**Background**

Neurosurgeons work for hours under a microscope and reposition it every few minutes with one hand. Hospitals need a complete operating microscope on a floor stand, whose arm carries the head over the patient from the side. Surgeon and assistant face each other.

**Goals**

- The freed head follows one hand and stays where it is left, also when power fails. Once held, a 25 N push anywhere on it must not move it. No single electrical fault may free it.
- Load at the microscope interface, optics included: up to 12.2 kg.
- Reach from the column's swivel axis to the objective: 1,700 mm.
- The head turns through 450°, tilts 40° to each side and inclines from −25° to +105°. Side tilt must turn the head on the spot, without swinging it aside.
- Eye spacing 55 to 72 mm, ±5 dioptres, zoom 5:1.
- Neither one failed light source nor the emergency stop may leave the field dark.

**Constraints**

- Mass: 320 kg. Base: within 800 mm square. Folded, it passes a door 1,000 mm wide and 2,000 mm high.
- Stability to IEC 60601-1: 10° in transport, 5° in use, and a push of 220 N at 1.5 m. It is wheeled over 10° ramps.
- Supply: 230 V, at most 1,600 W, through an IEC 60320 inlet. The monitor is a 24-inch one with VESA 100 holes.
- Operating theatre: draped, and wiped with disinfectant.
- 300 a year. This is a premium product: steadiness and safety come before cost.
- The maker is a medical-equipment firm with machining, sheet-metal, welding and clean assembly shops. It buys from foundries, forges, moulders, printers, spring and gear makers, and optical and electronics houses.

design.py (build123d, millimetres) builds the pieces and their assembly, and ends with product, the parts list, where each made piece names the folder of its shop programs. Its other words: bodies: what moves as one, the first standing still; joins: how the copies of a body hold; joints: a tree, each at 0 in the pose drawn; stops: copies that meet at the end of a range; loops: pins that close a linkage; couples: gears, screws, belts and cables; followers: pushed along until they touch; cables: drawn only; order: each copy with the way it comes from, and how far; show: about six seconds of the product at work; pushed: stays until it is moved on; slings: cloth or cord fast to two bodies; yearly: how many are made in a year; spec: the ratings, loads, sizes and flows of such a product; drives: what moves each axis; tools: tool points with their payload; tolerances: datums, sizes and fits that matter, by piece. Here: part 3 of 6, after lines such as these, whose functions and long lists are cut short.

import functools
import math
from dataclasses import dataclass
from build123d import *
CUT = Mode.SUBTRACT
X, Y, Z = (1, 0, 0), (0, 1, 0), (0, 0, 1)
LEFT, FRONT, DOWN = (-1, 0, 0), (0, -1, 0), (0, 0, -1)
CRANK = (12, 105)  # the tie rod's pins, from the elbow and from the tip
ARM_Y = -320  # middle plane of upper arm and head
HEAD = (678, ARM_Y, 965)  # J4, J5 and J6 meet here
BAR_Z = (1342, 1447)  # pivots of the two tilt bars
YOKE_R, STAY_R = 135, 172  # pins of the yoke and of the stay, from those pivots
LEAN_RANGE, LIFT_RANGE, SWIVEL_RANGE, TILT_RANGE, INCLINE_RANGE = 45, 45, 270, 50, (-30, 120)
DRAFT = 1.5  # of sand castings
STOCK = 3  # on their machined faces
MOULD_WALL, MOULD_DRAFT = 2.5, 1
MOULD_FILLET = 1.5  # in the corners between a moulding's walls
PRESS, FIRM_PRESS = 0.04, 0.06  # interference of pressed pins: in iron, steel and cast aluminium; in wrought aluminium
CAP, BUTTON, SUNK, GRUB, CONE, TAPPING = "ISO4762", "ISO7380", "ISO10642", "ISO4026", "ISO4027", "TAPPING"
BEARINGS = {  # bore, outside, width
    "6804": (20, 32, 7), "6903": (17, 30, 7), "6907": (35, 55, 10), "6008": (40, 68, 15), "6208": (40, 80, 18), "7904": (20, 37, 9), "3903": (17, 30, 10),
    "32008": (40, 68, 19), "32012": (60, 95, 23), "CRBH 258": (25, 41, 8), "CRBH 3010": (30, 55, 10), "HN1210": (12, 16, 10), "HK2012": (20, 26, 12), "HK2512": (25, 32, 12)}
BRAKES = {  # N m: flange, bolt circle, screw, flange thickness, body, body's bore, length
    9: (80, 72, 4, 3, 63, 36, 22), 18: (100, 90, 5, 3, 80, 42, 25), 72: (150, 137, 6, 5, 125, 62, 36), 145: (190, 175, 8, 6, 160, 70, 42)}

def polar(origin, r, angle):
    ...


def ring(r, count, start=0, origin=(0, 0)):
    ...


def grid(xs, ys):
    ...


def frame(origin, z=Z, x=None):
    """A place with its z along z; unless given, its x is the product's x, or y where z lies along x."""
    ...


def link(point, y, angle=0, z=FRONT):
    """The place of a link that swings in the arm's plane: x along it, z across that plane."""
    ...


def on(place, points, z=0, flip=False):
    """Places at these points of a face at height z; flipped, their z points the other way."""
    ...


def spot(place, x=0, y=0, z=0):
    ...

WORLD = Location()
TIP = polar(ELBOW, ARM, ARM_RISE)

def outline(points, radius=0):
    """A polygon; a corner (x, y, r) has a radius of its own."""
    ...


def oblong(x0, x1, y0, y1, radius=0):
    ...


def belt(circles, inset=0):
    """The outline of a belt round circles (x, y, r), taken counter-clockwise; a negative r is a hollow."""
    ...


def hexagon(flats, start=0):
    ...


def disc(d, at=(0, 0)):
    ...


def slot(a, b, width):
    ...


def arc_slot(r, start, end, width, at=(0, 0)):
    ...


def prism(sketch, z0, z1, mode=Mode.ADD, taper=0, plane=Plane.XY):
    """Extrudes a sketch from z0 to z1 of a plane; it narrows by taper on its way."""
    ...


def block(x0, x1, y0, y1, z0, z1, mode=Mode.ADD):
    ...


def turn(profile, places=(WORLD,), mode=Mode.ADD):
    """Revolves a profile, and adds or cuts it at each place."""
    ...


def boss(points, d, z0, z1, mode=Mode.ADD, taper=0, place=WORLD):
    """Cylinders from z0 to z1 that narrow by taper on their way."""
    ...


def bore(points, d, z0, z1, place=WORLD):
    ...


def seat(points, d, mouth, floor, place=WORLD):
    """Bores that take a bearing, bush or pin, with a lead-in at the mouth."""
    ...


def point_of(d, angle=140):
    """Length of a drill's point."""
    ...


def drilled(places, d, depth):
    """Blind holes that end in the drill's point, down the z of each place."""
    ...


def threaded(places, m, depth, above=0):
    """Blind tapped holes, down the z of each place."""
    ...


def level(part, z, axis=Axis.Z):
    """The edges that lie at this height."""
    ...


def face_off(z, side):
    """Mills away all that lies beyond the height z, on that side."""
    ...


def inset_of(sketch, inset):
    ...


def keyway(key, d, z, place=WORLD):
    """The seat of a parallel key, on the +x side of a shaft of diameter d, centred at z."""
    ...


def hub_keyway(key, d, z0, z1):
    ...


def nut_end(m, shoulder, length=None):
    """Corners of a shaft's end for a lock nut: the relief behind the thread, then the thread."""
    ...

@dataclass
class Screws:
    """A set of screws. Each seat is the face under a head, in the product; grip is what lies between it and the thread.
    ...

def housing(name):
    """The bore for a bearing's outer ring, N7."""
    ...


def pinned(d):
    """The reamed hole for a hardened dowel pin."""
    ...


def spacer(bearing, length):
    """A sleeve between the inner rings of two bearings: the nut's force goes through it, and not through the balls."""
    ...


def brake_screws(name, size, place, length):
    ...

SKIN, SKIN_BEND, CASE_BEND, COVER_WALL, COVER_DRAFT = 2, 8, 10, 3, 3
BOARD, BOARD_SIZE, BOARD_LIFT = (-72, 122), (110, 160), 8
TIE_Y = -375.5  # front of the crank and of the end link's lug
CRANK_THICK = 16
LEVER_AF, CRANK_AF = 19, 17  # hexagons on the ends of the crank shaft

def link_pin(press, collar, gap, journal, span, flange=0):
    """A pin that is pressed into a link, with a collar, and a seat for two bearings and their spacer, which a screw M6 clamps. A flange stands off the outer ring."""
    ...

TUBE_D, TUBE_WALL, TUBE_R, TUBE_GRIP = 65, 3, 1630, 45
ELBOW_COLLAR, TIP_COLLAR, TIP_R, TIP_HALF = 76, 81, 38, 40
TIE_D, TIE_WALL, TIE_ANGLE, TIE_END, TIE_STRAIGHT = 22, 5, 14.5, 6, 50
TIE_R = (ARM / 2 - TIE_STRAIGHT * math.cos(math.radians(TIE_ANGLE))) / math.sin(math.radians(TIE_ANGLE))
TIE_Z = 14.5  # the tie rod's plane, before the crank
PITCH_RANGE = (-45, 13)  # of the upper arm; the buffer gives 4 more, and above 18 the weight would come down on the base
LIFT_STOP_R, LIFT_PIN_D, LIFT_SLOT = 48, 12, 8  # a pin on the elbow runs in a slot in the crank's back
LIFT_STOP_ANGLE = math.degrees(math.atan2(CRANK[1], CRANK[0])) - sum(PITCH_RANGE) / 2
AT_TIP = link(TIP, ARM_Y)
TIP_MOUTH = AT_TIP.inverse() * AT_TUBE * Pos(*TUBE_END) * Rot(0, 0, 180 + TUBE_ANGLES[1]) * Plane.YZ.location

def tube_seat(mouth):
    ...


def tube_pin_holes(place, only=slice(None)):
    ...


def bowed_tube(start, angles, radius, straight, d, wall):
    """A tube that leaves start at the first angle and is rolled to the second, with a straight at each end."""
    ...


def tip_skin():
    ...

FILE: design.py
@functools.cache
def tip_room():
    """The cable's way from the tube down to the swivel."""
    with BuildPart() as room:
        turn([(0, 30), (TUBE_D - 7, 30), (TUBE_D - 7, -TUBE_GRIP + 3), (36, -TUBE_GRIP - 14), (36, -100), (0, -100)], [TIP_MOUTH])
        for side in (1, -1):
            prism(belt([(0, 0, 31), (*spot(TIP_MOUTH, z=-88)[:2], 22)]), 0, side * 20, taper=DRAFT)
            prism(outline([(0, 0), (-45, 30), (-85, -19), (-30, -65), (60, -65), (60, 0)]), 0, side * 20, taper=DRAFT)
    return room.part


def make_tip_socket():
    with BuildPart() as socket:
        add(tip_skin())
        add(tip_room(), mode=CUT)
        for side in (1, -1):
            bore([(0, 0)], 50, side * TIP_HALF, side * 50)
            seat([(0, 0)], housing("6903"), side * TIP_HALF, side * (TIP_HALF - 7))
        bore([(0, 0)], 24, -TIP_HALF, TIP_HALF)
        tube_seat(TIP_MOUTH)
        tube_pin_holes(AT_TIP, slice(2, 4))
    return socket.part


def tie_seat(place=WORLD):
    """The bearing's seat for a pivot of the tie rod, and the recess for its screw."""
    seat([CRANK], housing("3903"), 0, -10, place)
    bore([CRANK], 25, -CRANK_THICK, -10, place)


def make_crank():
    play = 0.75  # on each side of the lift stop's pin
    short = math.degrees(play / LIFT_STOP_R)
    with BuildPart() as crank:
        prism(belt([(0, 0, 38), (*CRANK, 28)]), -CRANK_THICK, 0)
        fillet(level(crank, 0), 2)
        prism(hexagon(CRANK_AF), -CRANK_THICK, 0, CUT)
        prism(arc_slot(LIFT_STOP_R, LIFT_STOP_ANGLE + PITCH_RANGE[0] + short, LIFT_STOP_ANGLE + PITCH_RANGE[1] - short, LIFT_PIN_D + 2 * play), -CRANK_THICK, LIFT_SLOT - CRANK_THICK, CUT)
        tie_seat()
    return crank.part


def make_crank_cap():
    with BuildPart() as cap:
        turn([(0, -12), (6, -12, 0.6), (6, -2), (4.5, -2), (4.5, 0), (60, 0, 0.5), (60, 8, -2.5), (40, 8), (40, 8.8, 0.4), (0, 8.8)])
    return cap.part


def make_tie_pivot():
    with BuildPart() as pivot:
        turn([(0, -9.7), (17, -9.7, 0.5), (17, 0), (21, 0), (21, 1), (38, 1, 1), (38, 29, -2), (0, 29)])
        threaded([Pos(0, 0, -9.7) * Rot(180, 0, 0)], 5, 11)
        bore([(0, TIE_Z)], TIE_D + 0.1, TIE_END, 19, Plane.YZ.location)
    return pivot.part


def make_tie_rod():
    return bowed_tube(polar((0, 0), TIE_END, TIE_ANGLE), (TIE_ANGLE, -TIE_ANGLE), TIE_R, TIE_STRAIGHT - TIE_END, TIE_D, TIE_WALL)


# ================================================================ end link and J4
FORK_HALF, FORK_GAP, FORK_BOTTOM, SWIVEL_PLATE = 80, 44, -88, 12
FORK_SIDES = (-52, 60)
TIP_SHIM = 1  # between the rear trunnion and its bearing; it is peeled to suit the measured stack, and leaves 0.02 to 0.05 of float
DAMPER_D, DAMPER_BORE, DAMPER_THICK, DAMPER_SPRING = 44, 21.5, 1.5, (32, 42, 0.8)  # on each side of the tip a spring presses a ring on the fork: 1 N m of friction stills the head's swing
J4_SEAT = TIP[1] + FORK_BOTTOM  # top of the swivel plate
FRAME_X, FRAME_THICK, FRAME_HALF, FRAME_TOP, COVER_X = 622, 35, 60, 1538, (698, 722)
COVER_RIM, COVER_POSTS, POST_TOP = FRAME_THICK + 0.5, [(-48, 30), (48, 30)], 60
SPINDLE_FOOT = 1520  # seat of the swivel spindle
LOST_R, LOST_PIN, LOST_HUB = 26, 5, 43  # pins and ring of the lost-motion stop
J4_SHIM = 1  # between the bearing and the brake
J4_SHAFT, J4_BORE, J4_SPIGOT = 25, 16, 24  # light guide, trunk and video lead pass the bore

AT_J4 = Pos(*HEAD[:2], J4_SEAT)
J4_BOSS = BEARINGS["CRBH 3010"][2] + J4_SHIM
AT_J4_BRAKE = AT_J4 * Pos(0, 0, J4_BOSS)
AT_J4_SPINDLE = Pos(*HEAD[:2], SPINDLE_FOOT)
AT_LOST_RING = AT_J4_SPINDLE * Pos(0, 0, 8.2)
AT_TRUNNIONS = [AT_TIP * Pos(0, 0, FORK_HALF), AT_TIP * Rot(180, 0, 0) * Pos(0, 0, FORK_HALF)]
AT_DAMPERS = [place * Pos(0, 0, FORK_GAP - FORK_HALF) for place in AT_TRUNNIONS]
AT_PIVOTS = [frame((FRAME_X, ARM_Y, z), X) for z in BAR_Z]  # x to the rear, y up, z away from the bars
AT_FRAME = AT_PIVOTS[0]
J5_BRAKE_ANGLE = 45  # its screws stand clear of the gas spring's bay
AT_J5_BRAKE = AT_FRAME * Pos(0, 0, FRAME_THICK) * Rot(0, 0, J5_BRAKE_ANGLE)
# A gas spring pushes on a level crank of the upper bar: like the weight of yoke, stay and head, its moment falls with the cosine of the tilt
BALANCER_Z, BALANCER_LENGTH, BALANCER_ARM = 22, 16, 7  # the crank's seat, its hub and its arm
BALANCER_R, BALANCER_SLOT = 30, (25, 35)  # the pin is set along its slot to suit what hangs on the side port: 9 N m, from 7.5 to 10.5
GAS_ANCHOR, GAS_Z, GAS_BAY = (-31, -32), 26.5, 18  # the spring's foot, its plane and the floor of its bay in the frame
GAS_ROD, GAS_TUBE, GAS_STROKE, GAS_LENGTH, GAS_EYE = 6, 15, 60, 166, (12, 5)
GUIDE_SLOT = (52, 74, 14)  # the light guide and the looms pass the frame between the bars: bottom, top and width
AT_BALANCER = AT_PIVOTS[1] * Pos(0, 0, BALANCER_Z)
BAR_GAP = BAR_Z[1] - BAR_Z[0]
FORK_X = TIP[0] - HEAD[0]
GAS_RUN = Vector(-BALANCER_R, BAR_GAP) - Vector(*GAS_ANCHOR)
AT_GAS_FOOT = AT_FRAME * Pos(*GAS_ANCHOR, GAS_Z)
AT_GAS_SPRING = AT_GAS_FOOT * frame((0, 0, 0), tuple(GAS_RUN), Z)  # z along it, x along its pins
AT_BALANCER_PIN = AT_PIVOTS[1] * Pos(-BALANCER_R, 0, BALANCER_Z + BALANCER_LENGTH - BALANCER_ARM)

SWIVEL_PLATE_SCREWS = Screws("Swivel plate screw", SUNK, 6, 25, SWIVEL_PLATE, on(AT_J4, grid((FORK_X - 16, FORK_X + 36), (-61, 61)), -SWIVEL_PLATE, True))
J4_BRAKE_SCREWS = brake_screws("Swivel brake screw", 9, AT_J4_BRAKE, 10)
J4_SPINDLE_SCREWS = Screws("Swivel spindle screw", SUNK, 5, 16, 8, on(AT_J4_SPINDLE, ring(24.5, 4, 45), 8))
J5_BRAKE_SCREWS = brake_screws("Tilt brake screw", 18, AT_J5_BRAKE, 12)
FRAME_COVER_SCREWS = Screws("Swivel cover screw", TAPPING, 3.5, 16, 6, on(AT_FRAME, COVER_POSTS, POST_TOP - 6, True))


def make_end_link():
    left, right = FORK_SIDES
    lug = ARM_Y - TIE_Y
    cheek = outline([(left, FORK_BOTTOM), (right, FORK_BOTTOM), (right, -20, 60), (38, 42, 36), (-24, 42, 36), (left, -40, 60)])
    with BuildSketch() as ear:
        add(cheek)
        add(belt([(6, 0, 34), (*CRANK, 22)]))
        fillet([ear.vertices().sort_by_distance((x, 32, 0))[0] for x in (-23, 38)], 11)
    with BuildPart() as fork:
        prism(cheek, -FORK_HALF, FORK_HALF)
        fillet(level(fork, -FORK_HALF) + level(fork, FORK_HALF), 6)
        prism(ear.sketch, FORK_GAP, lug)
        prism(oblong(-100, FORK_GAP + 2, -FORK_GAP, FORK_GAP, 0), -200, 200, CUT, plane=Plane.XZ)
        block(0, 100, 10, 200, -FORK_GAP, FORK_GAP, CUT)
        for side in (1, -1):
            seat([(0, 0)], 24, side * FORK_HALF, side * FORK_GAP)
        tie_seat(Pos(0, 0, lug))
        SWIVEL_PLATE_SCREWS.tap(AT_TIP)
    return fork.part


def tip_trunnion(shim):
    neck, shoulder = FORK_GAP - FORK_HALF, TIP_HALF - FORK_HALF + shim
    turn([(0, 4), (40, 4, -2), (40, 0), (24 + FIRM_PRESS, 0), (24 + FIRM_PRESS, neck, 1), (21, neck), (21, shoulder), (17, shoulder), (17, shoulder - shim - 8, 0.5), (0, shoulder - shim - 8)])


def make_trunnion():
    with BuildPart() as front:
        tip_trunnion(0)
    return front.part


def make_rear_trunnion():
    """A puller draws it by its thread; the front one is then driven out through its hole."""
    with BuildPart() as rear:
        tip_trunnion(TIP_SHIM)
        threaded([Pos(0, 0, 4)], 10, 18)
    return rear.part


def make_damper_ring():
    """Its spigot centres the spring."""
    spigot = DAMPER_SPRING[0] - 0.5
    with BuildPart() as damper:
        turn([(DAMPER_BORE, -DAMPER_THICK - 1.8, 0.3), (spigot, -DAMPER_THICK - 1.8), (spigot, -DAMPER_THICK), (DAMPER_D, -DAMPER_THICK), (DAMPER_D, 0), (DAMPER_BORE, 0)])
    return damper.part


def make_damper_spring():
    """A curved washer, 4.5 high when it is free."""
    d, outside, thickness = DAMPER_SPRING
    reach, sag = outside / 2 + 0.1, FORK_GAP - TIP_HALF - DAMPER_THICK - thickness + 0.2
    with BuildPart() as washer:
        with BuildSketch(Plane.XZ):
            with BuildLine():
                for z in (0, -thickness):
                    ThreePointArc((-reach, z - sag), (0, z), (reach, z - sag))
                for x in (-reach, reach):
                    Line((x, -sag), (x, -sag - thickness))
            make_face()
        extrude(amount=reach, both=True)
        turn([(d, -5), (outside, -5), (outside, 1), (d, 1)], mode=Mode.INTERSECT)
    return washer.part


def make_swivel_plate():
    with BuildPart() as plate:
        prism(oblong(FORK_X + FORK_SIDES[0], FORK_X + FORK_SIDES[1], -FORK_HALF, FORK_HALF, 12), -SWIVEL_PLATE, 0)
        fillet(level(plate, -SWIVEL_PLATE), 4)
        turn([(0, 0), (87, 0), (87, 31), (81.5, 31), (81.5, J4_BOSS), (0, J4_BOSS)])  # the bearing's boss and a guard round the brake
        seat([(0, 0)], housing("CRBH 3010"), J4_BOSS, 0)
        bore([(0, 0)], 42, -SWIVEL_PLATE, 0)
        drilled(on(WORLD, [(-LOST_R, 0)], -SWIVEL_PLATE, True), pinned(LOST_PIN), 10)
        SWIVEL_PLATE_SCREWS.clear(AT_J4)
        J4_BRAKE_SCREWS.tap(AT_J4)
    return plate.part


def brake_end(bearing, foot, brake, shaft, nut):
    """Corners of a hollow shaft for a crossed roller bearing that stands at foot, the small brake at its height, and the lock nut."""
    d, _, width = BEARINGS[bearing]
    return [(d, foot), (d, foot + width - 0.3, 0.5), (shaft, foot + width - 0.3), (shaft, brake + BRAKES[9][6] - 0.5, 0.3), *nut_end(nut, brake + BRAKES[9][6])]


def make_swivel_spindle():
    foot = J4_SEAT - SPINDLE_FOOT
    brake = foot + J4_BOSS
    with BuildPart() as spindle:
        turn([(J4_BORE, -4, 2), (J4_SPIGOT - 0.05, -4, 0.5), (J4_SPIGOT - 0.05, 0), (62, 0, 0.5), (62, 8, 0.5), (35, 8), (35, foot),
              *brake_end("CRBH 3010", foot, brake, J4_SHAFT, J4_SHAFT), (J4_BORE, brake + 30, 1.5)])
        keyway("8x5", J4_SHAFT, brake + 11)
        bore([(-LOST_R, 0)], pinned(LOST_PIN), 0, 8)
        J4_SPINDLE_SCREWS.clear(AT_J4_SPINDLE)
    return spindle.part


def make_stop_ring():
    """The spindle's pin takes its lug along until the lug meets the end link's pin: one and a half turns in all."""
    flank = 180 - SWIVEL_RANGE / 2 - math.degrees(math.asin(LOST_PIN / 2 / LOST_R))
    height = J4_SEAT - SWIVEL_PLATE - SPINDLE_FOOT - 8.4
    with BuildPart() as stop:
        boss([(0, 0)], 61, 0, height)
        prism(outline([(0, 0), polar((0, 0), 80, -flank), polar((0, 0), 80, flank)]), 0, height, Mode.INTERSECT)
        boss([(0, 0)], LOST_HUB, 0, height)
        fillet([e for e in stop.edges().filter_by(Axis.Z) if abs(math.hypot(e.center().X, e.center().Y) - LOST_HUB / 2) < 0.01 and abs(e.center().Y) > 1], 3.2)
        bore([(0, 0)], 35.2, 0, height)
    return stop.part


def frame_outline(inset=0):
    top = FRAME_TOP - BAR_Z[0]
    return belt([(0, 0, FRAME_HALF), (FRAME_HALF - 22, top - 22, 22), (22 - FRAME_HALF, top - 22, 22)], inset)


def make_swivel_frame():
    foot, axis = SPINDLE_FOOT - BAR_Z[0], HEAD[0] - FRAME_X
    (x, y), (bottom, top, width) = GAS_ANCHOR, GUIDE_SLOT
    with BuildPart() as swivel:
        prism(frame_outline(), 0, FRAME_THICK)
        fillet(level(swivel, 0), 10)
        prism(oblong(-32, 32, foot - 30, foot, 3), FRAME_THICK, axis + 32)
        boss(COVER_POSTS, 12, FRAME_THICK, POST_TOP)
        prism(oblong(-33, 33, foot, foot + 40, 8.5), axis - 33, FRAME_THICK, CUT)
        for side in (1, -1):  # lightening
            prism(oblong(*sorted((side * 23, side * 54)), 62, foot - 31.5, 8.5), 6, FRAME_THICK, CUT)
        bore([(0, 0), (0, BAR_GAP)], 27, 0, FRAME_THICK)
        bore([(0, BAR_GAP)], 83, BALANCER_Z, FRAME_THICK)
        prism(belt([(x, y, 7), (-18, 70, 8.5), (-35, 70, 8.5)]), GAS_Z - GAS_EYE[1] / 2 - 0.5, FRAME_THICK, CUT)
        prism(belt([(x + 1, y + 14, 8.5), (-19, 70, 8.5), (-34, 70, 8.5)]), GAS_BAY, FRAME_THICK, CUT)
        prism(arc_slot(sum(BALANCER_SLOT) / 2, 180 - TILT_RANGE, 180 + TILT_RANGE, 21, (0, BAR_GAP)), GAS_BAY, FRAME_THICK, CUT)
        prism(oblong(-width / 2, width / 2, bottom - 2, top, 4.5), 0, FRAME_THICK, CUT)
        for y, mouth, floor in ((0, 0, 7), (BAR_GAP, 0, 7), (0, FRAME_THICK, FRAME_THICK - 7), (BAR_GAP, BALANCER_Z, BALANCER_Z - 7)):
            seat([(0, y)], housing("6804"), mouth, floor)
        drilled([Pos(0, BAR_GAP + TILT_STOP_R, 0) * Rot(180, 0, 0)], pinned(8), 16)
        bore([(0, 0)], J4_SPIGOT, 0, -30, AT_FRAME.inverse() * AT_J4_SPINDLE)
        threaded([Pos(*GAS_ANCHOR, GAS_Z - GAS_EYE[1] / 2 - 0.5)], 5, 11)
        FRAME_COVER_SCREWS.clear(AT_FRAME, POST_TOP)
        for screws in (J5_BRAKE_SCREWS, J4_SPINDLE_SCREWS):
            screws.tap(AT_FRAME)
    return swivel.part


def gas_eye(z):
    boss([(0, z)], GAS_EYE[0], -GAS_EYE[1] / 2, GAS_EYE[1] / 2, place=Plane.YZ.location)
    bore([(0, z)], GAS_ROD + 0.1, -GAS_TUBE, GAS_TUBE, Plane.YZ.location)


def make_gas_tube():
    end = GAS_LENGTH - GAS_STROKE - 10
    with BuildPart() as tube:
        turn([(0, 5), (4.5, 5), (4.5, 14), (GAS_TUBE, 14, -3), (GAS_TUBE, end, -1), (GAS_ROD + 0.1, end), (GAS_ROD + 0.1, 18), (0, 18)])
        gas_eye(0)
    return tube.part


def make_gas_rod():
    length = GAS_RUN.length
    with BuildPart() as rod:
        turn([(0, length - GAS_LENGTH + GAS_STROKE + 18), (GAS_ROD, length - GAS_LENGTH + GAS_STROKE + 18), (GAS_ROD, length - 9), (4.5, length - 8), (4.5, length - 5), (0, length - 5)])
        gas_eye(length)
    return rod.part


def make_gas_screw():
    shoulder = GAS_EYE[1] + 1
    with BuildPart() as screw:
        turn([(0, -9.5), (5, -9.5, 0.5), (5, 0), (GAS_ROD - 0.02, 0), (GAS_ROD - 0.02, shoulder), (10, shoulder), (10, shoulder + 4.5, 0.5), (0, shoulder + 4.5)])
        prism(outline(ring(1.75, 6)), shoulder + 4.5, shoulder + 2, CUT)
    return screw.part


def make_balancer_pin():
    """Its nut clamps its flange to the crank; with the head upright, no load acts along the slot."""
    eye = GAS_Z + GAS_EYE[1] / 2 + 0.2 - (BALANCER_Z + BALANCER_LENGTH - BALANCER_ARM)
    clip = eye - GAS_EYE[1] - 0.4
    with BuildPart() as pin:
        turn([(0, clip - 2.3), (GAS_ROD, clip - 2.3, 0.4), (GAS_ROD, clip - 0.8), (4, clip - 0.8), (4, clip), (GAS_ROD, clip), (GAS_ROD, eye), (13, eye), (13, 0), (6, 0), (6, BALANCER_ARM + 9, 0.6), (0, BALANCER_ARM + 9)])
    return pin.part


def make_balancer_hub():
    arm = BALANCER_LENGTH - BALANCER_ARM
    with BuildPart() as hub:
        boss([(0, 0)], 23.5, 0, 1)
        prism(belt([(0, 0, 13), (3, 0, 13)]), 1, arm)
        prism(belt([(1, 0, 15), (-BALANCER_SLOT[1], 0, 8)]), arm, BALANCER_LENGTH)
        bore([(0, 0)], 20.02, 0, BALANCER_LENGTH)
        prism(slot(*((-r, 0) for r in BALANCER_SLOT), 6.2), arm, BALANCER_LENGTH, CUT)
        hub_keyway("6x4", 20, 0, BALANCER_LENGTH)
    return hub.part


@functools.cache
def swivel_cover_body(inset=0):
    """Shallow over the brake, with a hump over the spindle's bracket."""
    low, high = (x - FRAME_X - inset for x in COVER_X)
    with BuildPart() as hump:
        prism(belt([(0, 84, FRAME_HALF - 1), *((side * (FRAME_HALF - 23), FRAME_TOP - BAR_Z[0] - 23, 22) for side in (1, -1))], inset), COVER_RIM, high, taper=MOULD_DRAFT)
        fillet(level(hump, high), 19 - inset)
    with BuildPart() as body:
        prism(frame_outline(inset), COVER_RIM, low, taper=MOULD_DRAFT)
        step = fillet(level(body, low), 9 - inset)
        add(hump.part)
        fillet(new_edges(step, hump.part, combined=body.part), MOULD_FILLET + inset)
    return body.part


def swivel_cover_window():
    """The spindle passes through it."""
    with BuildPart() as window:
        prism(oblong(-36, 36, SPINDLE_FOOT - BAR_Z[0] - 3, 220), FRAME_THICK, HEAD[0] - FRAME_X + 33, taper=3)
    return window.part


def make_swivel_cover():
    roof = COVER_X[0] - FRAME_X - MOULD_WALL
    with BuildPart() as cover:
        add(swivel_cover_body())
        add(swivel_cover_body(MOULD_WALL), mode=CUT)
        add(swivel_cover_window(), mode=CUT)
        boss(COVER_POSTS, 7.2, roof + 0.5, POST_TOP, taper=0.6)
        boss(COVER_POSTS, 2.8, POST_TOP, roof, CUT, 0.6)
    return cover.part


# ================================================================ J5: the tilt linkage
BAR_X, BAR_THICK, BAR_HALF, BAR_ENDS = 588, 28, 26, (-183, 105)
TILT_STOP_R = (BAR_HALF + 4) / math.cos(math.radians(TILT_RANGE))
LINK_THICK, STAY_THICK, LINK_HALF = 12, 8, 11
YOKE_X, YOKE_PLATE, YOKE_WALL, YOKE_SPAN = 561, 3, 5, 33
YOKE_DEPTH, YOKE_SLOPE = 66, 4  # at the upper pin; the yoke is slimmer toward its foot
YOKE_PIN, YOKE_COLLAR, YOKE_CATCH, YOKE_BEARING = 18, 23, 29, BEARINGS["7904"][2]  # each pin carries the head in two angular-contact bearings, back to back
DROP = BAR_Z[0] - HEAD[2]

AT_BARS = [frame((BAR_X, ARM_Y, z), X) for z in BAR_Z]
AT_YOKE = frame((YOKE_X, ARM_Y - YOKE_R, BAR_Z[0]), LEFT, FRONT)  # x to the front, y up
AT_YOKE_PINS = on(AT_YOKE, [(0, 0), (0, -DROP)])
AT_TILT_LINK = frame((BAR_X - 1, ARM_Y - STAY_R, BAR_Z[0]), LEFT, FRONT)
AT_STAY = AT_TILT_LINK * Pos(0, 0, LINK_THICK)
YOKE_LUGS = [(-93, 45), (-93, -17), (57, 45), (77, -110), (39, -110), (50, -262), (6, -324)]

YOKE_SCREWS = Screws("Yoke plate screw", SUNK, 3, 10, YOKE_PLATE, on(AT_YOKE, YOKE_LUGS, -YOKE_PLATE, True))
YOKE_PIN_SCREWS = Screws("Yoke pin screw", BUTTON, 6, 14, 2.8, [place * Pos(0, 0, YOKE_SPAN + 2.5) for place in AT_YOKE_PINS])
STAY_SCREWS = Screws("Stay screw", SUNK, 5, 20, STAY_THICK, on(AT_STAY, [(0, 22), (0, 48)], STAY_THICK))


def tilt_bar(upper):
    with BuildPart() as bar:
        prism(oblong(*BAR_ENDS, -BAR_HALF, BAR_HALF, 3), 0, BAR_THICK)
        fillet(level(bar, BAR_THICK), 3)
        seat([(0, 0)], 22, BAR_THICK, 0)
        prism(oblong(24, BAR_ENDS[1] - 8, -18, 18, 8), 0, 20, CUT)  # lightening
        prism(oblong(20 - YOKE_R, -24, -18, 18, 8), 0, 20, CUT)
        if upper:
            threaded([Pos(-STAY_R, 0, 0) * Rot(180, 0, 0)], 8, 16)
        else:
            bore([(-STAY_R, 0)], pinned(10), 0, BAR_THICK)
            seat([(-YOKE_R, 0)], YOKE_PIN, 0, BAR_THICK)
    return bar.part


def make_lower_bar():
    return tilt_bar(False)


def make_upper_bar():
    return tilt_bar(True)


def bar_shaft(seat_end):
    collar = BAR_X + BAR_THICK - FRAME_X
    return [(0, collar - BAR_THICK), (22 + FIRM_PRESS, collar - BAR_THICK, 1), (22 + FIRM_PRESS, collar), (28, collar), (28, -2), (23.5, -2), (23.5, 0), (20, 0),
            (20, seat_end - 0.5, 0.5), *nut_end(17, seat_end), (0, seat_end + 6)]


def make_lower_bar_shaft():
    with BuildPart() as shaft:
        turn(bar_shaft(FRAME_THICK + BRAKES[18][6]))
        keyway("6x6", 20, FRAME_THICK + 12)
    return shaft.part


def make_upper_bar_shaft():
    with BuildPart() as shaft:
        turn(bar_shaft(BALANCER_Z + BALANCER_LENGTH))
        keyway("6x4", 20, BALANCER_Z + 8)
    return shaft.part


def make_lower_bar_spacer():
    return spacer("6804", FRAME_THICK - 2 * BEARINGS["6804"][2])


def make_upper_bar_spacer():
    return spacer("6804", BALANCER_Z - 2 * BEARINGS["6804"][2])


def make_tilt_link():
    with BuildPart() as short:
        prism(slot((0, 0), (0, BAR_GAP), 2 * LINK_HALF), 0, LINK_THICK)
        bore([(0, 0), (0, BAR_GAP)], 12, 0, LINK_THICK)
        STAY_SCREWS.tap(AT_TILT_LINK, LINK_THICK)
    return short.part


def make_shoulder_screw():
    with BuildPart() as screw:
        turn([(0, -13), (8, -13, 0.8), (8, 0), (9.98, 0), (9.98, LINK_THICK + 1.1), (16, LINK_THICK + 1.1), (16, LINK_THICK + 8, 0.7), (0, LINK_THICK + 8)])
        prism(outline(ring(2.9, 6)), LINK_THICK + 8, LINK_THICK + 4, CUT)
    return screw.part


def make_stay():
    """The second upright of the tilt linkage: it keeps the cradle parallel to the bars."""
    with BuildPart() as stay:
        prism(outline([(-LINK_HALF, 60, 6), (-LINK_HALF, -48, 40), (16, -80, 60), (16, -215, 120), (-LINK_HALF, -325, 120), (-LINK_HALF, -DROP - 13, 11), (14, -DROP - 13, 11), (14, -335, 120), (47, -180, 120), (47, -60, 120), (26, 60, 6)]), 0, STAY_THICK)
        bore([(0, -DROP)], 12, 0, STAY_THICK)
        STAY_SCREWS.clear(AT_STAY)
    return stay.part


def yoke_outline(inset=0):
    return inset_of(outline([(-102, 54, 16), (-102, -26, 16), (30, -26, 16), (32, -230, 100), (10, -305, 80), (-25, -350, 30), (-25, -DROP - 26, 22), (25, -DROP - 26, 22), (46, -305, 100), (86, -170, 100), (86, -60, 200), (65, 54, 16)]), inset)


def yoke_body(inset=0):
    back = Pos(0, 0, YOKE_DEPTH - inset) * Rot(YOKE_SLOPE, 0, 0)
    with BuildPart() as body:
        prism(yoke_outline(inset), -STOCK - bool(inset), 75, taper=1)
        split(bisect_by=Plane(back), keep=Keep.BOTTOM)
        fillet(max(body.faces().filter_by(GeomType.PLANE), key=lambda f: f.normal_at().Z).edges(), 12 - inset)
    return body.part


@functools.cache
def yoke_skin():
    return yoke_body()


@functools.cache
def yoke_room(full=0):
    with BuildPart() as room:
        add(yoke_body(YOKE_WALL))
        boss([(0, 0), (0, -DROP)], 48 + full, 75, -STOCK - 2, CUT, 1)
        boss(YOKE_LUGS, 14 + full, 75, -STOCK - 2, CUT, 1)
    return room.part


def make_yoke():
    pins = [(0, 0), (0, -DROP)]
    with BuildPart() as yoke:
        add(yoke_skin())
        add(yoke_room(), mode=CUT)
        face_off(0, -1)
        bore(pins, 31, 0, 75)
        seat(pins, housing("7904"), 0, YOKE_BEARING)
        bore(pins, housing("7904"), YOKE_SPAN - YOKE_BEARING, 75)
        block(20, 42, -208, -182, 0, 26, CUT)  # the cables' way out
        YOKE_SCREWS.tap(AT_YOKE)
    return yoke.part


def make_yoke_plate():
    with BuildPart() as plate:
        prism(yoke_outline(), -YOKE_PLATE, 0)
        bore([(0, 0), (0, -DROP)], YOKE_CATCH + 2, -YOKE_PLATE, 0)
        prism(slot((-56, 36), (14, 36), 20), -YOKE_PLATE, 0, CUT)  # the cables' way in
        YOKE_SCREWS.clear(AT_YOKE)
    return plate.part


def make_yoke_pin():
    return link_pin(YOKE_PIN + FIRM_PRESS, YOKE_COLLAR, BAR_X - YOKE_X, 20, YOKE_SPAN, YOKE_CATCH)


@functools.cache
def make_yoke_spacer():
    return spacer("7904", YOKE_SPAN - 2 * YOKE_BEARING)


# ================================================================ J6: the cradle
CRADLE_Y, CRADLE_THICK, CRADLE_R, J6_SEAT = -443, 35, 47, 10
CRADLE_END = BAR_X - HEAD[0]
J6_STOP_R = 30
SHAFT_END = 52  # the grip's arm sits on the end of the shaft

AT_CRADLE = link(HEAD[::2], CRADLE_Y)
AT_J6_BRAKE = AT_CRADLE * Pos(0, 0, J6_SEAT)
J6_BRAKE_SCREWS = brake_screws("Incline brake screw", 9, AT_J6_BRAKE, 10)
CRADLE_SCREWS = Screws("Cradle lid screw", SUNK, 3, 8, SKIN, on(AT_CRADLE, [(-52, -32), (-52, 32)], CRADLE_THICK + SKIN))


def cradle_outline(end):
    return outline([(end, -44, 3), (18, -CRADLE_R, 20), (CRADLE_R, -18, 20), (CRADLE_R, 18, 20), (18, CRADLE_R, 20), (end, 44, 3)])

def make_cradle():
    ends = [frame((CRADLE_END, 0, r + CRADLE_Y - ARM_Y), LEFT) for r in (YOKE_R, STAY_R)]
    with BuildPart() as cradle:
        prism(cradle_outline(CRADLE_END), 0, CRADLE_THICK)
        prism(oblong(CRADLE_END, CRADLE_END + 22, -13, 13, 3), CRADLE_THICK, STAY_R + CRADLE_Y - ARM_Y + 11)
        bore([(0, 0)], 82, J6_SEAT, CRADLE_THICK)
        seat([(0, 0)], housing("CRBH 258"), J6_SEAT, J6_SEAT - 8)
        bore([(0, 0)], 35, 0, J6_SEAT)
        bore([(-J6_STOP_R, 0)], pinned(5), 0, J6_SEAT)
        drilled(ends[:1], YOKE_PIN, 28)
        seat([(0, 0)], YOKE_PIN, 0, -1, ends[0])
        bore([(0, 0)], pinned(10), 0, -22, ends[1])
        bore([(-8, 24)], 5.5, -50, -38, Plane.XZ.location)  # for the brake's lead
        J6_BRAKE_SCREWS.tap(AT_CRADLE, J6_SEAT)
        CRADLE_SCREWS.tap(AT_CRADLE)
    return cradle.part


def make_cradle_lid():
    with BuildPart() as lid:
        prism(cradle_outline(CRADLE_END + 23), CRADLE_THICK, CRADLE_THICK + SKIN)
        bore([(0, 0)], 30, CRADLE_THICK, CRADLE_THICK + SKIN)
        CRADLE_SCREWS.clear(AT_CRADLE)
    return lid.part


def make_incline_shaft():
    """The head hangs on its flange."""
    with BuildPart() as shaft:
        turn([(7, SHAFT_BOSS_Z - 1.5, 2.5), (35, SHAFT_BOSS_Z - 1.5, 0.3), (35, SHAFT_BOSS_Z), (30 + FIRM_PRESS, SHAFT_BOSS_Z), (30 + FIRM_PRESS, J6_SEAT - 8, 0.5), *brake_end("CRBH 258", J6_SEAT - 8, J6_SEAT, 18, 17),
              (14.97, J6_SEAT + 28), (14.97, SHAFT_END, 0.5), (7, SHAFT_END, 0.5)])
        keyway("6x4", 18, J6_SEAT + 11)
    return shaft.part


# ================================================================ balance slides, in the cradle's frame: z toward the front
SLIDE_CASE, CASE_FACE, CASE_FLOOR = (-44, 63, -120, 63), -5, -14
RAIL_H, GUIDE_H, CROSS_THICK = 6.5, 10, 5  # size 9 miniature ball guides
CROSS_Z = CASE_FLOOR - GUIDE_H
BLOCK_Z, BLOCK_THICK, RAIL_BLOCK = CROSS_Z - CROSS_THICK - GUIDE_H, 17, (-38, 110, -100, -7)
SLIDE_Y, B_RAILS_X, A_RAILS_Y = -53, (-29, 48), (-71, -35)
B_CARRIAGES_Y, A_CARRIAGES_X = (SLIDE_Y - 15, SLIDE_Y + 15), (-10, 20)  # two carriages on each rail take the head's overhang as a couple
A_RANGE, B_RANGE, SLIDE_PITCH = (-68, 2), (-32, 10), 0.8
BALANCED = {"slide A": -54, "slide B": -19}  # here the head's weight lies on J6; as drawn it is nose-heavy, and the brake holds it
A_MOTOR_X, B_MOTOR_Y, B_RAILS_Y, RAIL_LENGTHS = 22, 15, -47, (132, 140)
MOTOR_D, MOTOR_LENGTH, SCREW_LENGTH = 14, 40, 82
MOTOR_NOSE, NOSE_PITCH, NOSE_LENGTH = 10, 1, 8  # a spindle drive is screwed in by its nose, which holds its thrust bearings
MOTOR_AF, MOTOR_FLATS = 12, (10, 24)  # a spanner takes its gearhead's hexagon through a window
B_NUT = (SLIDE_Y - 4, SLIDE_Y + 6)
B_SCREW, A_SCREW_Z = (28, CASE_FLOOR - 7), BLOCK_Z - BLOCK_THICK / 2
B_STOPS = [(B_SCREW[0] + 4.5, y) for y in (B_NUT[1] - B_RANGE[0] + 1.5, B_NUT[0] - B_RANGE[1] - 1.5)]  # pins over and under the nut of slide B
SHAFT_BOSS_Z, GAUGE_LEAD = CASE_FLOOR - 2.5, (0, 21.5)
CARRIAGE_LENGTH, CARRIAGE_HOLES = 29, grid((-5, 5), (-7.5, 7.5))
B_RAIL_HOLES, A_RAIL_HOLES = grid((-60, -40, 40, 60), [0]), grid((-60, -20, 20, 60), [0])

AT_B_GUIDES = [AT_CRADLE * frame((x, y, CASE_FLOOR), DOWN, Y) for x, y in grid(B_RAILS_X, B_CARRIAGES_Y)]
AT_B_RAILS = [AT_CRADLE * frame((x, B_RAILS_Y, CASE_FLOOR), DOWN, Y) for x in B_RAILS_X]
AT_A_RAILS = on(AT_CRADLE, [(34, y) for y in A_RAILS_Y], BLOCK_Z)
AT_A_CARRIAGES = on(AT_CRADLE, [(x, y) for y, x in grid(A_RAILS_Y, A_CARRIAGES_X)], BLOCK_Z)

B_RAIL_SCREWS = Screws("Rail screw", CAP, 3, 8, 3, [s for place in AT_B_RAILS for s in on(place, B_RAIL_HOLES, 3)])
A_RAIL_SCREWS = Screws("Rail block screw", CAP, 3, 12, 8, [s for place in AT_A_RAILS for s in on(place, A_RAIL_HOLES, -8, True)])
B_CARRIAGE_SCREWS = Screws("B carriage screw", SUNK, 3, 8, CROSS_THICK, [s for place in AT_B_GUIDES for s in on(place, CARRIAGE_HOLES, GUIDE_H + CROSS_THICK)])
A_CARRIAGE_SCREWS = Screws("A carriage screw", SUNK, 3, 8, CROSS_THICK, [s for place in AT_A_CARRIAGES for s in on(place, CARRIAGE_HOLES, GUIDE_H + CROSS_THICK)])


def motor_seat(place, depth):
    """The thread for a spindle drive's nose, behind a drilled hole of this depth for its body; the drill's cone centres it."""
    turn([(0, 0.5), (MOTOR_NOSE, 0.5), (MOTOR_NOSE, point_of(MOTOR_D + 0.1 - MOTOR_NOSE, 118) - NOSE_LENGTH), (MOTOR_D + 0.1, -NOSE_LENGTH), (MOTOR_D + 0.1, -NOSE_LENGTH - depth), (0, -NOSE_LENGTH - depth)], [place], CUT)


def make_slide_case():
    x0, x1, y0, y1 = SLIDE_CASE
    rim = BLOCK_Z + RAIL_H + 1
    with BuildPart() as case:
        prism(oblong(*SLIDE_CASE, 2), rim, CASE_FACE)
        prism(outline([(-40, -30), (34, -34), (60, -8), (60, 28), (30, 56), (-40, 56)], 8), CASE_FACE, -2)
        prism(outline([(x0 + 3.5, y0 + 4), (x1 - 3.5, y0 + 4), (x1 - 3.5, y1 - 4), (B_SCREW[0] + 10, y1 - 4), (B_SCREW[0] + 10, B_MOTOR_Y), (B_SCREW[0] - 10, B_MOTOR_Y), (B_SCREW[0] - 10, y1 - 4), (x0 + 3.5, y1 - 4)], 4), rim, CASE_FLOOR, CUT)
        block(B_SCREW[0] - 11, B_SCREW[0] + 11, B_MOTOR_Y + MOTOR_FLATS[0], B_MOTOR_Y + MOTOR_FLATS[1] + NOSE_LENGTH, rim, CASE_FLOOR, CUT)
        prism(oblong(B_SCREW[0] - 12, B_SCREW[0] + 12, B_MOTOR_Y + MOTOR_FLATS[0], B_MOTOR_Y + MOTOR_FLATS[1] + NOSE_LENGTH, 3.2), CASE_FLOOR, CASE_FLOOR + 2, CUT)
        boss([(0, 0)], 37, CASE_FLOOR, SHAFT_BOSS_Z)
        seat([(0, 0)], 30, SHAFT_BOSS_Z, -2)
        bore([GAUGE_LEAD], 4, CASE_FLOOR, -2)
        prism(arc_slot(J6_STOP_R, 180 - INCLINE_RANGE[1], 180 - INCLINE_RANGE[0], 5.1), -2, -5.4, CUT)
        motor_seat(AT_CRADLE.inverse() * AT_MOTORS[0], MOTOR_LENGTH)
        drilled(on(WORLD, B_STOPS, CASE_FLOOR, True), pinned(3), 5)
        block(-12, 2, y1 - 5, y1 + 1, rim, rim + 13, CUT)  # for the leads
        B_RAIL_SCREWS.tap(AT_CRADLE)
    return case.part


def make_cross_plate():
    """Brass: its two lugs are the nuts of the slides, and would hold the optics on the screws if a guide failed."""
    back = CROSS_Z - CROSS_THICK
    with BuildPart() as plate:
        prism(oblong(B_RAILS_X[0] - 11.2, B_RAILS_X[1] + 11.2, SLIDE_Y - 30, SLIDE_Y + 30, 2), back, CROSS_Z)
        block(B_SCREW[0] - 6, B_SCREW[0] + 6, *B_NUT, CROSS_Z, B_SCREW[1] + 5)
        block(26, 36, SLIDE_Y - 6, SLIDE_Y + 6, A_SCREW_Z - 5, back)
        bore([B_SCREW], 5, -B_NUT[1], -B_NUT[0], Plane.XZ.location)
        bore([(SLIDE_Y, A_SCREW_Z)], 5, 26, 36, Plane.YZ.location)
        A_CARRIAGE_SCREWS.clear(AT_CRADLE)
        B_CARRIAGE_SCREWS.clear(AT_CRADLE)
    return plate.part


def make_rail_block():
    x0, x1 = RAIL_BLOCK[:2]
    with BuildPart() as rails:
        prism(oblong(*RAIL_BLOCK, 2), BLOCK_Z - BLOCK_THICK, BLOCK_Z)
        prism(oblong(A_MOTOR_X, x1 - 3, SLIDE_Y - 8.5, SLIDE_Y + 8.5, 3.2), BLOCK_Z - BLOCK_THICK, BLOCK_Z, CUT)
        motor_seat(AT_CRADLE.inverse() * AT_MOTORS[1], A_MOTOR_X - x0)
        for half, top in ((13, BLOCK_Z), (26, A_SCREW_Z + 2)):
            prism(oblong(A_MOTOR_X - MOTOR_FLATS[1] + 1, A_MOTOR_X - MOTOR_FLATS[0] - 3, SLIDE_Y - half, SLIDE_Y + half, 3.2), BLOCK_Z - BLOCK_THICK, top, CUT)
        A_RAIL_SCREWS.clear(AT_CRADLE, BLOCK_THICK)
        CARRIER_SCREWS.tap(AT_CRADLE)
    return rails.part


def guide_rail(length):
    block(-length / 2, length / 2, -4.5, 4.5, 0, RAIL_H)
    for y in (-4.5, 4.5):
        bore([(y, 4.5)], 1.8, -length, length, Plane.YZ.location)


@functools.cache
def make_short_rail():
    with BuildPart() as rail:
        guide_rail(RAIL_LENGTHS[0])
        turn([(0, 0), (3.5, 0), (3.5, 3), (6, 3), (6, RAIL_H), (0, RAIL_H)], on(WORLD, B_RAIL_HOLES), CUT)
    return rail.part


@functools.cache
def make_long_rail():
    with BuildPart() as rail:
        guide_rail(RAIL_LENGTHS[1])
        bore(A_RAIL_HOLES, 3, 0, 5)
    return rail.part


@functools.cache
def make_carriage():
    with BuildPart() as carriage:
        block(-CARRIAGE_LENGTH / 2, CARRIAGE_LENGTH / 2, -10, 10, 2, GUIDE_H)
        block(-20, 20, -4.55, 4.55, 0, RAIL_H + 0.05, CUT)
        for y in (-4.5, 4.5):
            boss([(y, 4.5)], 1.7, -CARRIAGE_LENGTH / 2, CARRIAGE_LENGTH / 2, place=Plane.YZ.location)
        bore(CARRIAGE_HOLES, 3, GUIDE_H - 4, GUIDE_H)
    return carriage.part


@functools.cache
def make_small_motor():
    with BuildPart() as motor:
        turn([(0, -MOTOR_LENGTH), (MOTOR_D, -MOTOR_LENGTH, 0.5), (MOTOR_D, -NOSE_LENGTH), (MOTOR_NOSE, -NOSE_LENGTH), (MOTOR_NOSE, 0, 0.5), (5.1, 0), (5.1, -5), (0, -5)])
        prism(disc(MOTOR_D + 2) - hexagon(MOTOR_AF), -MOTOR_FLATS[0], -MOTOR_FLATS[1], CUT)
    return motor.part


@functools.cache
def make_small_screw():
    with BuildPart() as screw:
        turn([(0, -4.9), (5, -4.9), (5, SCREW_LENGTH, 0.5), (0, SCREW_LENGTH)])
    return screw.part


# ================================================================ optics carrier, about the head's centre
CARRIER_HALF, CARRIER_WALL = 62, 6
OPTICS_Y = CRADLE_Y - BLOCK_Z + BLOCK_THICK + CARRIER_HALF  # middle plane of the optics
CARRIER_BACK, CARRIER_NOSE, CARRIER_Z, BENCH_Z, BENCH = -33, (142, 177), -130, -23, 10
OPTIC_X, BEAM_Y, BEAM_D = 101, 12, 14  # the optical axis, half the stereo base, and each beam's way
MAIN_BEAM_Z = 40  # the surgeon's beams leave the splitter at this height, over the leads and the motors
LENS_RODS, LENS_MOTORS = [(62, -34), (62, 34)], [(44, -12), (44, 12)]
SHORT_RODS, COMPENSATOR_MOTOR = [(116, 32), (106, -38)], (88, -41)
# The zoom is afocal, 0.29 to 1.71: in each beam a fixed front lens, a variator, a compensator that the controller leads along its curve, and a fixed rear lens
ZOOM_LENS_F = {"Front": 42, "Zoom": -12, "Compensator": -40, "Rear": 34}
ZOOM_Z, FOCUS_Z, ZOOM_TRAVEL, FOCUS_TRAVEL, LENS_PLATE, LENS_SLEEVE = -56, -100, 10, 6, 8, 13
THIN_PLATE, COMPENSATOR_TRAVEL = 7, 3.5
FRONT_PLATE_Z, COMPENSATOR_Z = ZOOM_Z - ZOOM_TRAVEL - THIN_PLATE, BENCH_Z - COMPENSATOR_TRAVEL - THIN_PLATE
STEREO = [(OPTIC_X, -BEAM_Y), (OPTIC_X, BEAM_Y)]
OBJECTIVE_D, OBJECTIVE_LIP = 56, 2  # the front lens goes in from above and lies on a lip
# The light: a condenser gathers the fibres' cone into the field iris; a collimator sends that to infinity, and a prism puts it beside the stereo beams, over the focus lens.
# So the iris is sharp on the field at any working distance, and the controller closes it as the zoom goes up
LAMP_EXIT, LAMP_PRISM, CONDENSER_F, COLLIMATOR_F, IRIS_D, IRIS_THICK = (85, 0), 12, 12, 35, 24, 7
IRIS_Z = FRONT_PLATE_Z + 2.5 + COLLIMATOR_F
CONDENSER_Z = IRIS_Z + IRIS_THICK / 2 + 1
FIBRE_Z = CONDENSER_Z + 2.5 + CONDENSER_F
# In each main beam two lenses, twice their focal length apart, carry the zoom's pupil across the hood to the tube lens
RELAY_D, RELAY_F, RELAY_WAY = 20, 75, 18
# From the tube lens to the eye lens the way is as long as 156 of air: the sum of their focal lengths
TUBE_LENS_F, EYE_LENS_F, EYE_LENS_Z, FIELD_STOP = 136, 20, 35, 17
HOOD_TOP, HOOD_WALL, HOOD_LUG_WALL, HOOD_SLOPE = 82, 3, 2, [(174, BENCH_Z + BENCH), (117, 61)]
HOOD_BOSSES, HOOD_BOSS_Z, HOOD_SEAT_Z, HOOD_POCKET = grid((40, 104), (-52, 52)), 55, 58, 9
PORT, LIGHT_GUIDE, BUTTON_LEAD, CAMERA = (94, 36), (12, 40), (-10, 42), (96, 35)
CARRIER_GROOVE = (-116, 4, 132)  # its height, width and end
HEAD_BOARD, HEAD_BOARD_SIZE, HEAD_BOARD_HOLES = (4, -11), (58, 82), grid((-25, 25), (-37, 37))
HEAD_PLUGS = {"trunk": (9, 35), "iris": (-11, 37), "focus": (25, 24), "zoom": (25, 6), "compensator": (25, -12), "far grip": (-25, 25), "button": (-25, 15), "near grip": (-25, 4),
              "slide B": (-25, -18), "slide A": (-12, -37), "gauge": (1.5, -37), "J6": (14, -37)}
FAN_HALF, FAN_LEAN, SEAT_HEIGHT = 52, 15, 44  # a binocular's half width, the lean of its back, and the height of its seat on that
DOVETAIL_D, DOVETAIL_NECK, DOVETAIL_THICK, DOVETAIL_FLANK = 48, 43, 10, 5.5  # the ring dovetail
CLOCKING_PIN = (32, 20)
BACK_THICK, BACK_SPAN, EARS = 5, (-22, 76), (39.5, 46.5)  # the tube's back plate, and the ears of its hinge
TUBE_HINGE, TUBE_RANGE, HINGE_D = (9, 10), (-8, 25), (9, 14)  # the front inclines about a pair of torque inserts
TUBE_FRONT, TUBE_ROLL = (19, 24), (38, 49, 12)  # the front's wall, and the roll on top of it
FOLDS = (91, 87, 83, 78, 73)
NECK_Y, PUPIL_Y, PRISM_OFFSET, PRISM_SWING = 32, 35, 18, 18  # each eyepiece swings about its prism's neck: 53 to 75 between the eyes
PRISM_RIM, PRISM_SLEEVE, PRISM_STOP_R, PRISM_PIN = 26, 17, 13, 2
FRICTION_GAP = 1.6  # for an O-ring of 2
DIOPTRE_THREAD, DIOPTRE_PITCH, DIOPTRE_TRAVEL = 24, 1.5, 3  # 7.5 dioptres each way
GRIP_Y, GRIP_HALF, GRIP_X = (-528, -155), 17, -46

AT_OPTICS = Pos(HEAD[0], OPTICS_Y, HEAD[2])
AT_OBJECTIVE = AT_OPTICS * Pos(OPTIC_X, 0, CARRIER_Z)
NOSE = Vector(CARRIER_NOSE[1] - CARRIER_NOSE[0], 0, BENCH_Z - CARRIER_Z)
WINDOW = frame(Vector(CARRIER_NOSE[0], 0, CARRIER_Z) + NOSE * 0.47, (NOSE.Z, 0, -NOSE.X), NOSE)
AT_MOTORS = [AT_CRADLE * frame((B_SCREW[0], B_MOTOR_Y, B_SCREW[1]), FRONT), AT_CRADLE * frame((A_MOTOR_X, SLIDE_Y, A_SCREW_Z), X), *on(AT_OPTICS, [*LENS_MOTORS, COMPENSATOR_MOTOR], BENCH_Z + BENCH - NOSE_LENGTH, True)]
AT_HEAD_BOARD = AT_OPTICS * Pos(*HEAD_BOARD, BENCH_Z + BENCH + BOARD_LIFT)
SLOPE = Vector(HOOD_SLOPE[1][0] - HOOD_SLOPE[0][0], 0, HOOD_SLOPE[1][1] - HOOD_SLOPE[0][1]).normalized()
REAR_PORT = frame(Vector(HOOD_SLOPE[0][0], 0, HOOD_SLOPE[0][1]) + SLOPE * 58, (SLOPE.Z, 0, -SLOPE.X), SLOPE)  # x up the slope
HOOD_FOOT = BENCH_Z + BENCH
MAIN_PORT = Pos(CARRIER_BACK, 0, HOOD_FOOT) * Rot(0, MOULD_DRAFT, 0) * frame((0, 0, 39), LEFT)
HOOD_SIDE = Pos(0, -CARRIER_HALF, HOOD_FOOT) * Rot(-MOULD_DRAFT, 0, 0)
SIDE_PORT, LEAD_PORT = (HOOD_SIDE * frame((x, 0, z - HOOD_FOOT), FRONT) for x, z in (PORT, (-10, 66)))
NECK_LENGTH, SHIM, SPLITTER_HALF = 43, 12, 20
BEAMS = [(-BEAM_Y, 0), (BEAM_Y, 0)]
RELAY_SEAT = round(spot(MAIN_PORT)[0] - (OPTIC_X - SPLITTER_HALF - 2 * RELAY_F), 1)
NECK_BEAMS = [(x, round(spot(MAIN_PORT, z=RELAY_SEAT)[2] - MAIN_BEAM_Z, 1)) for x, _ in BEAMS]
BINOCULARS = [Pos(-127, 0, -6) * Rot(0, 0, 180) * Rot(0, -12, 0), Pos(203, 0, 0)]  # each about the foot of its bellows, x outward
BACK = Rot(0, -FAN_LEAN, 0) * frame((0, 0, SEAT_HEIGHT), X)  # a binocular's seat: x across, y up its back
AT_BINOCULARS = [AT_OPTICS * place for place in BINOCULARS]
AT_BACKS = [place * BACK for place in AT_BINOCULARS]
AT_TUBE_HINGES = [place * frame((TUBE_HINGE[0], side * FAN_HALF, TUBE_HINGE[1]), (0, side, 0)) for place in AT_BINOCULARS for side in (-1, 1)]
NECKS = [frame((TUBE_FRONT[1], side * NECK_Y, TUBE_HINGE[1]), X) for side in (-1, 1)]
SWUNG = [side * math.degrees(math.asin((PUPIL_Y - NECK_Y) / PRISM_OFFSET)) for side in (-1, 1)] * 2
AT_NECKS = [place * neck for place in AT_BINOCULARS for neck in NECKS]
AT_PRISMS = [place * Rot(0, 0, angle) for place, angle in zip(AT_NECKS, SWUNG)]
AT_EYEPIECES = [place * Pos(0, -PRISM_OFFSET, PRISM_RIM + 3) for place in AT_PRISMS]
AT_CAMERA = AT_OPTICS * Pos(*CAMERA, HOOD_FOOT)
LAMP_RUN = Vector(*LAMP_EXIT) - Vector(*LIGHT_GUIDE)
AT_LAMP_PRISM = AT_OPTICS * frame((*LIGHT_GUIDE, FRONT_PLATE_Z - LAMP_PRISM), Z, tuple(LAMP_RUN))
AT_LIGHT_GUIDE = AT_OPTICS * Pos(*LIGHT_GUIDE, 0)
AT_PORT_CAP = AT_OPTICS * SIDE_PORT
AT_BALANCE_BUTTON = AT_OPTICS * frame((100, CARRIER_HALF + 8, -106), Y)
AT_GRIP_PLATE = AT_OPTICS * frame((0, CARRIER_HALF, 0), Y, LEFT)  # x toward the surgeon, y up
GRIP_ARM = 47  # from an arm's foot to the grip's plane
AT_GRIP_ARMS = [frame((HEAD[0], y - side * GRIP_ARM, HEAD[2]), (0, side, 0), LEFT) for y, side in zip(GRIP_Y, (-1, 1))]
AT_GRIPS = [link(HEAD[::2], y) for y in GRIP_Y]
GRIP_PAD = frame((-74, 24, 0), (-28, 32, 0), (32, 28, 0))
GRIP_WALLS = [frame((GRIP_X, 0, 0), X), GRIP_PAD * Rot(0, 0, 180)]  # a grip's outside at its clamp and at its switch
AT_CLAMPS = [place * frame((-31, 0, 0), LEFT) for place in AT_GRIPS]
AT_CLAMP_LEVERS = [place * frame((-10, 0, 7), LEFT) for place in AT_CLAMPS]

CARRIER_SCREWS = Screws("Carrier screw", CAP, 5, 14, CARRIER_WALL, [AT_OPTICS * frame((x, CARRIER_WALL - CARRIER_HALF, z), Y) for x, z in grid((-8, 70), (-88, -38))])
BENCH_SCREWS = Screws("Bench screw", SUNK, 4, 20, BENCH, on(AT_OPTICS, [(-27, -56), (-27, 56), (148, -44), (148, 44)], BENCH_Z + BENCH))
OBJECTIVE_SCREWS = Screws("Objective screw", CAP, 3, 10, CARRIER_WALL, on(AT_OBJECTIVE, ring(33.5, 2, 90), CARRIER_WALL))
HOOD_SCREWS = Screws("Hood screw", CAP, 4, 80, HOOD_SEAT_Z - HOOD_FOOT, on(AT_OPTICS, HOOD_BOSSES, HOOD_SEAT_Z))
CAMERA_SCREWS = Screws("Camera screw", SUNK, 3, 16, BENCH, on(AT_CAMERA, [(-6, 0), (6, 0)], -BENCH, True))
HEAD_BOARD_SCREWS = Screws("Head board screw", CAP, 3, 14, 1.6 + BOARD_LIFT, on(AT_HEAD_BOARD, HEAD_BOARD_HOLES, 1.6))
MAIN_PORT_SCREWS = Screws("Main adapter screw", CAP, 4, 60, HOOD_WALL + NECK_LENGTH, on(AT_OPTICS * MAIN_PORT, grid((-26, 26), (-14, 14)), -HOOD_WALL, True))
REAR_PORT_SCREWS = Screws("Rear adapter screw", CAP, 4, 25, HOOD_WALL + SHIM, on(AT_OPTICS * REAR_PORT, grid((-18, 14), (-32, 32)), -HOOD_WALL, True))
# Each cone point bears on the dovetail's flank and draws the tube onto its seat; either one keeps it from falling
DOVETAIL_SCREWS = Screws("Dovetail screw", CONE, 5, 30, 0, [place * frame((side * (DOVETAIL_NECK / 2 + 30.3), 0, 0.3 - DOVETAIL_FLANK), (side, 0, 0)) for place in AT_BACKS for side in (-1, 1)])
RING_SCREWS = Screws("Dovetail ring screw", SUNK, 4, 14, BACK_THICK, [s for place in AT_BACKS for s in on(place, [(0, -15), (0, 15)], BACK_THICK)])
GRIP_PLATE_SCREWS = Screws("Grip plate screw", SUNK, 5, 14, 8, on(AT_GRIP_PLATE, grid((-14, -52), (-108, -50)), 8))
GRIP_ARM_SCREWS = Screws("Grip arm screw", GRUB, 5, 8, 0, [place * frame((-15.5, 0, 11), LEFT) for place in AT_GRIP_ARMS])


def side_view(points, half, radius=0, mode=Mode.ADD):
    """Extrudes an outline (x, z) to both sides of the middle plane."""
    prism(outline(points, radius), -half, half, mode, plane=Plane.XZ)


def make_carrier():
    inner = CARRIER_HALF - CARRIER_WALL
    with BuildPart() as carrier:
        side_view([(CARRIER_BACK, CARRIER_Z, 3), (CARRIER_NOSE[0], CARRIER_Z, 3), (CARRIER_NOSE[1], BENCH_Z), (CARRIER_BACK, BENCH_Z)], CARRIER_HALF)
        prism(oblong(CARRIER_BACK + CARRIER_WALL, CARRIER_NOSE[0] - 6, -inner, inner, 11), CARRIER_Z + CARRIER_WALL, BENCH_Z, CUT)
        seat([(OPTIC_X, 0)], 60, CARRIER_Z, CARRIER_Z + CARRIER_WALL)
        prism(oblong(-28, 28, -19, 19, 3.5), -10, 0, CUT, plane=Plane(WINDOW))
        z, width, end = CARRIER_GROOVE
        prism(slot((CARRIER_BACK - width, z), (end, z), width), CARRIER_HALF - 1.5, CARRIER_HALF, CUT, plane=Plane.XZ)
        CARRIER_SCREWS.clear(AT_OPTICS)
        OBJECTIVE_SCREWS.clear(AT_OPTICS)
        turn([(0, 100), (9, 100), (9, 125), (0, 125)], CARRIER_SCREWS.within(AT_OPTICS), CUT)  # for the driver
        bore([(0, 0)], 13, -20, 0, AT_OPTICS.inverse() * AT_BALANCE_BUTTON)
        GRIP_PLATE_SCREWS.tap(AT_OPTICS, CARRIER_WALL + 0.5)
        BENCH_SCREWS.tap(AT_OPTICS)
    return carrier.part


def make_window():
    with BuildPart() as pane:
        prism(oblong(-27.8, 27.8, -18.8, 18.8, 3.5), -10, -8)
    return pane.part


def make_objective_cell():
    way_in, lip = OBJECTIVE_D + 0.3, OBJECTIVE_D - 2 * OBJECTIVE_LIP
    with BuildPart() as cell:
        turn([(way_in, 6, 0.3), (59.95, 6, 0.5), (59.95, 0), (75, 0), (75, -9, 1), (70, -9), (70, -17, -1.5), (lip, -17, 0.5), (lip, OBJECTIVE_LIP - 17), (way_in, OBJECTIVE_LIP - 17)])
        OBJECTIVE_SCREWS.tap(AT_OBJECTIVE)
    return cell.part


@functools.cache
def make_lens(d, thickness):
    with BuildPart() as lens:
        turn([(0, 0), (d, 0), (d, thickness, 0.3), (0, thickness)])
    return lens.part


def make_bench():
    """The optical bench between carrier and hood; the zoom and the focus hang from it."""
    with BuildPart() as bench:
        prism(oblong(CARRIER_BACK, CARRIER_NOSE[1] + 1, -CARRIER_HALF, CARRIER_HALF, 2), BENCH_Z, BENCH_Z + BENCH)
        for points, d in ((STEREO, 18.1), ([*LENS_RODS, *SHORT_RODS], pinned(6)), ([*LENS_MOTORS, COMPENSATOR_MOTOR], MOTOR_NOSE), ([LIGHT_GUIDE], pinned(14)), ([BUTTON_LEAD], 11)):
            bore(points, d, BENCH_Z, BENCH_Z + BENCH)
        BENCH_SCREWS.clear(AT_OPTICS)
        CAMERA_SCREWS.clear(AT_OPTICS)
        for screws in (HOOD_SCREWS, HEAD_BOARD_SCREWS):
            screws.tap(AT_OPTICS, BENCH)
    return bench.part


def lens_seats(points, d, top):
    bore(points, d + 0.1, 2, top)
    bore(points, d - 2, 0, 2)


def guide_holes(rods, z0, z1):
    """The second rod guides the sleeve. The first runs in a slot that points at it, and only keeps the carriage from turning."""
    first, toward = Vector(*rods[0]), (Vector(*rods[1]) - Vector(*rods[0])).normalized()
    bore(rods[1:], 6.03, z0, z1)
    prism(slot(*(tuple(first + side * toward)[:2] for side in (1, -1)), 6.05), z0, z1, CUT)


def lens_carriage(nut, lenses, d, reach):
    """A brass plate on the two rods, with a sleeve that keeps it square; one screw runs in its thread, the other passes."""
    with BuildPart() as carriage:
        prism(belt([(OPTIC_X, 0, reach), (*LENS_RODS[1], 8), (*LENS_MOTORS[1], 8), (*LENS_MOTORS[0], 8), (*LENS_RODS[0], 8)]), 0, LENS_PLATE)
        boss(LENS_RODS[1:], 13, LENS_PLATE, LENS_PLATE + LENS_SLEEVE)
        guide_holes(LENS_RODS, 0, LENS_PLATE + LENS_SLEEVE)
        bore([LENS_MOTORS[nut]], 5, 0, LENS_PLATE)
        bore([LENS_MOTORS[1 - nut]], 7, 0, LENS_PLATE)
        lens_seats(lenses, d, LENS_PLATE)
    return carriage.part


def make_zoom_carriage():
    return lens_carriage(0, STEREO, 18, 26)


def make_focus_carriage():
    return lens_carriage(1, [(OPTIC_X, 0)], 50, 30)


def make_front_lens_plate():
    """Pressed on the two rods, it is also the stop between the zoom and the focus, and carries the lamp prism."""
    with BuildPart() as plate:
        prism(belt([(OPTIC_X, 0, 26), (*LENS_RODS[1], 7), (*LENS_RODS[0], 7)]), 0, THIN_PLATE)
        bore(LENS_RODS, pinned(6), 0, THIN_PLATE)
        lens_seats(STEREO, 18, THIN_PLATE)
    return plate.part
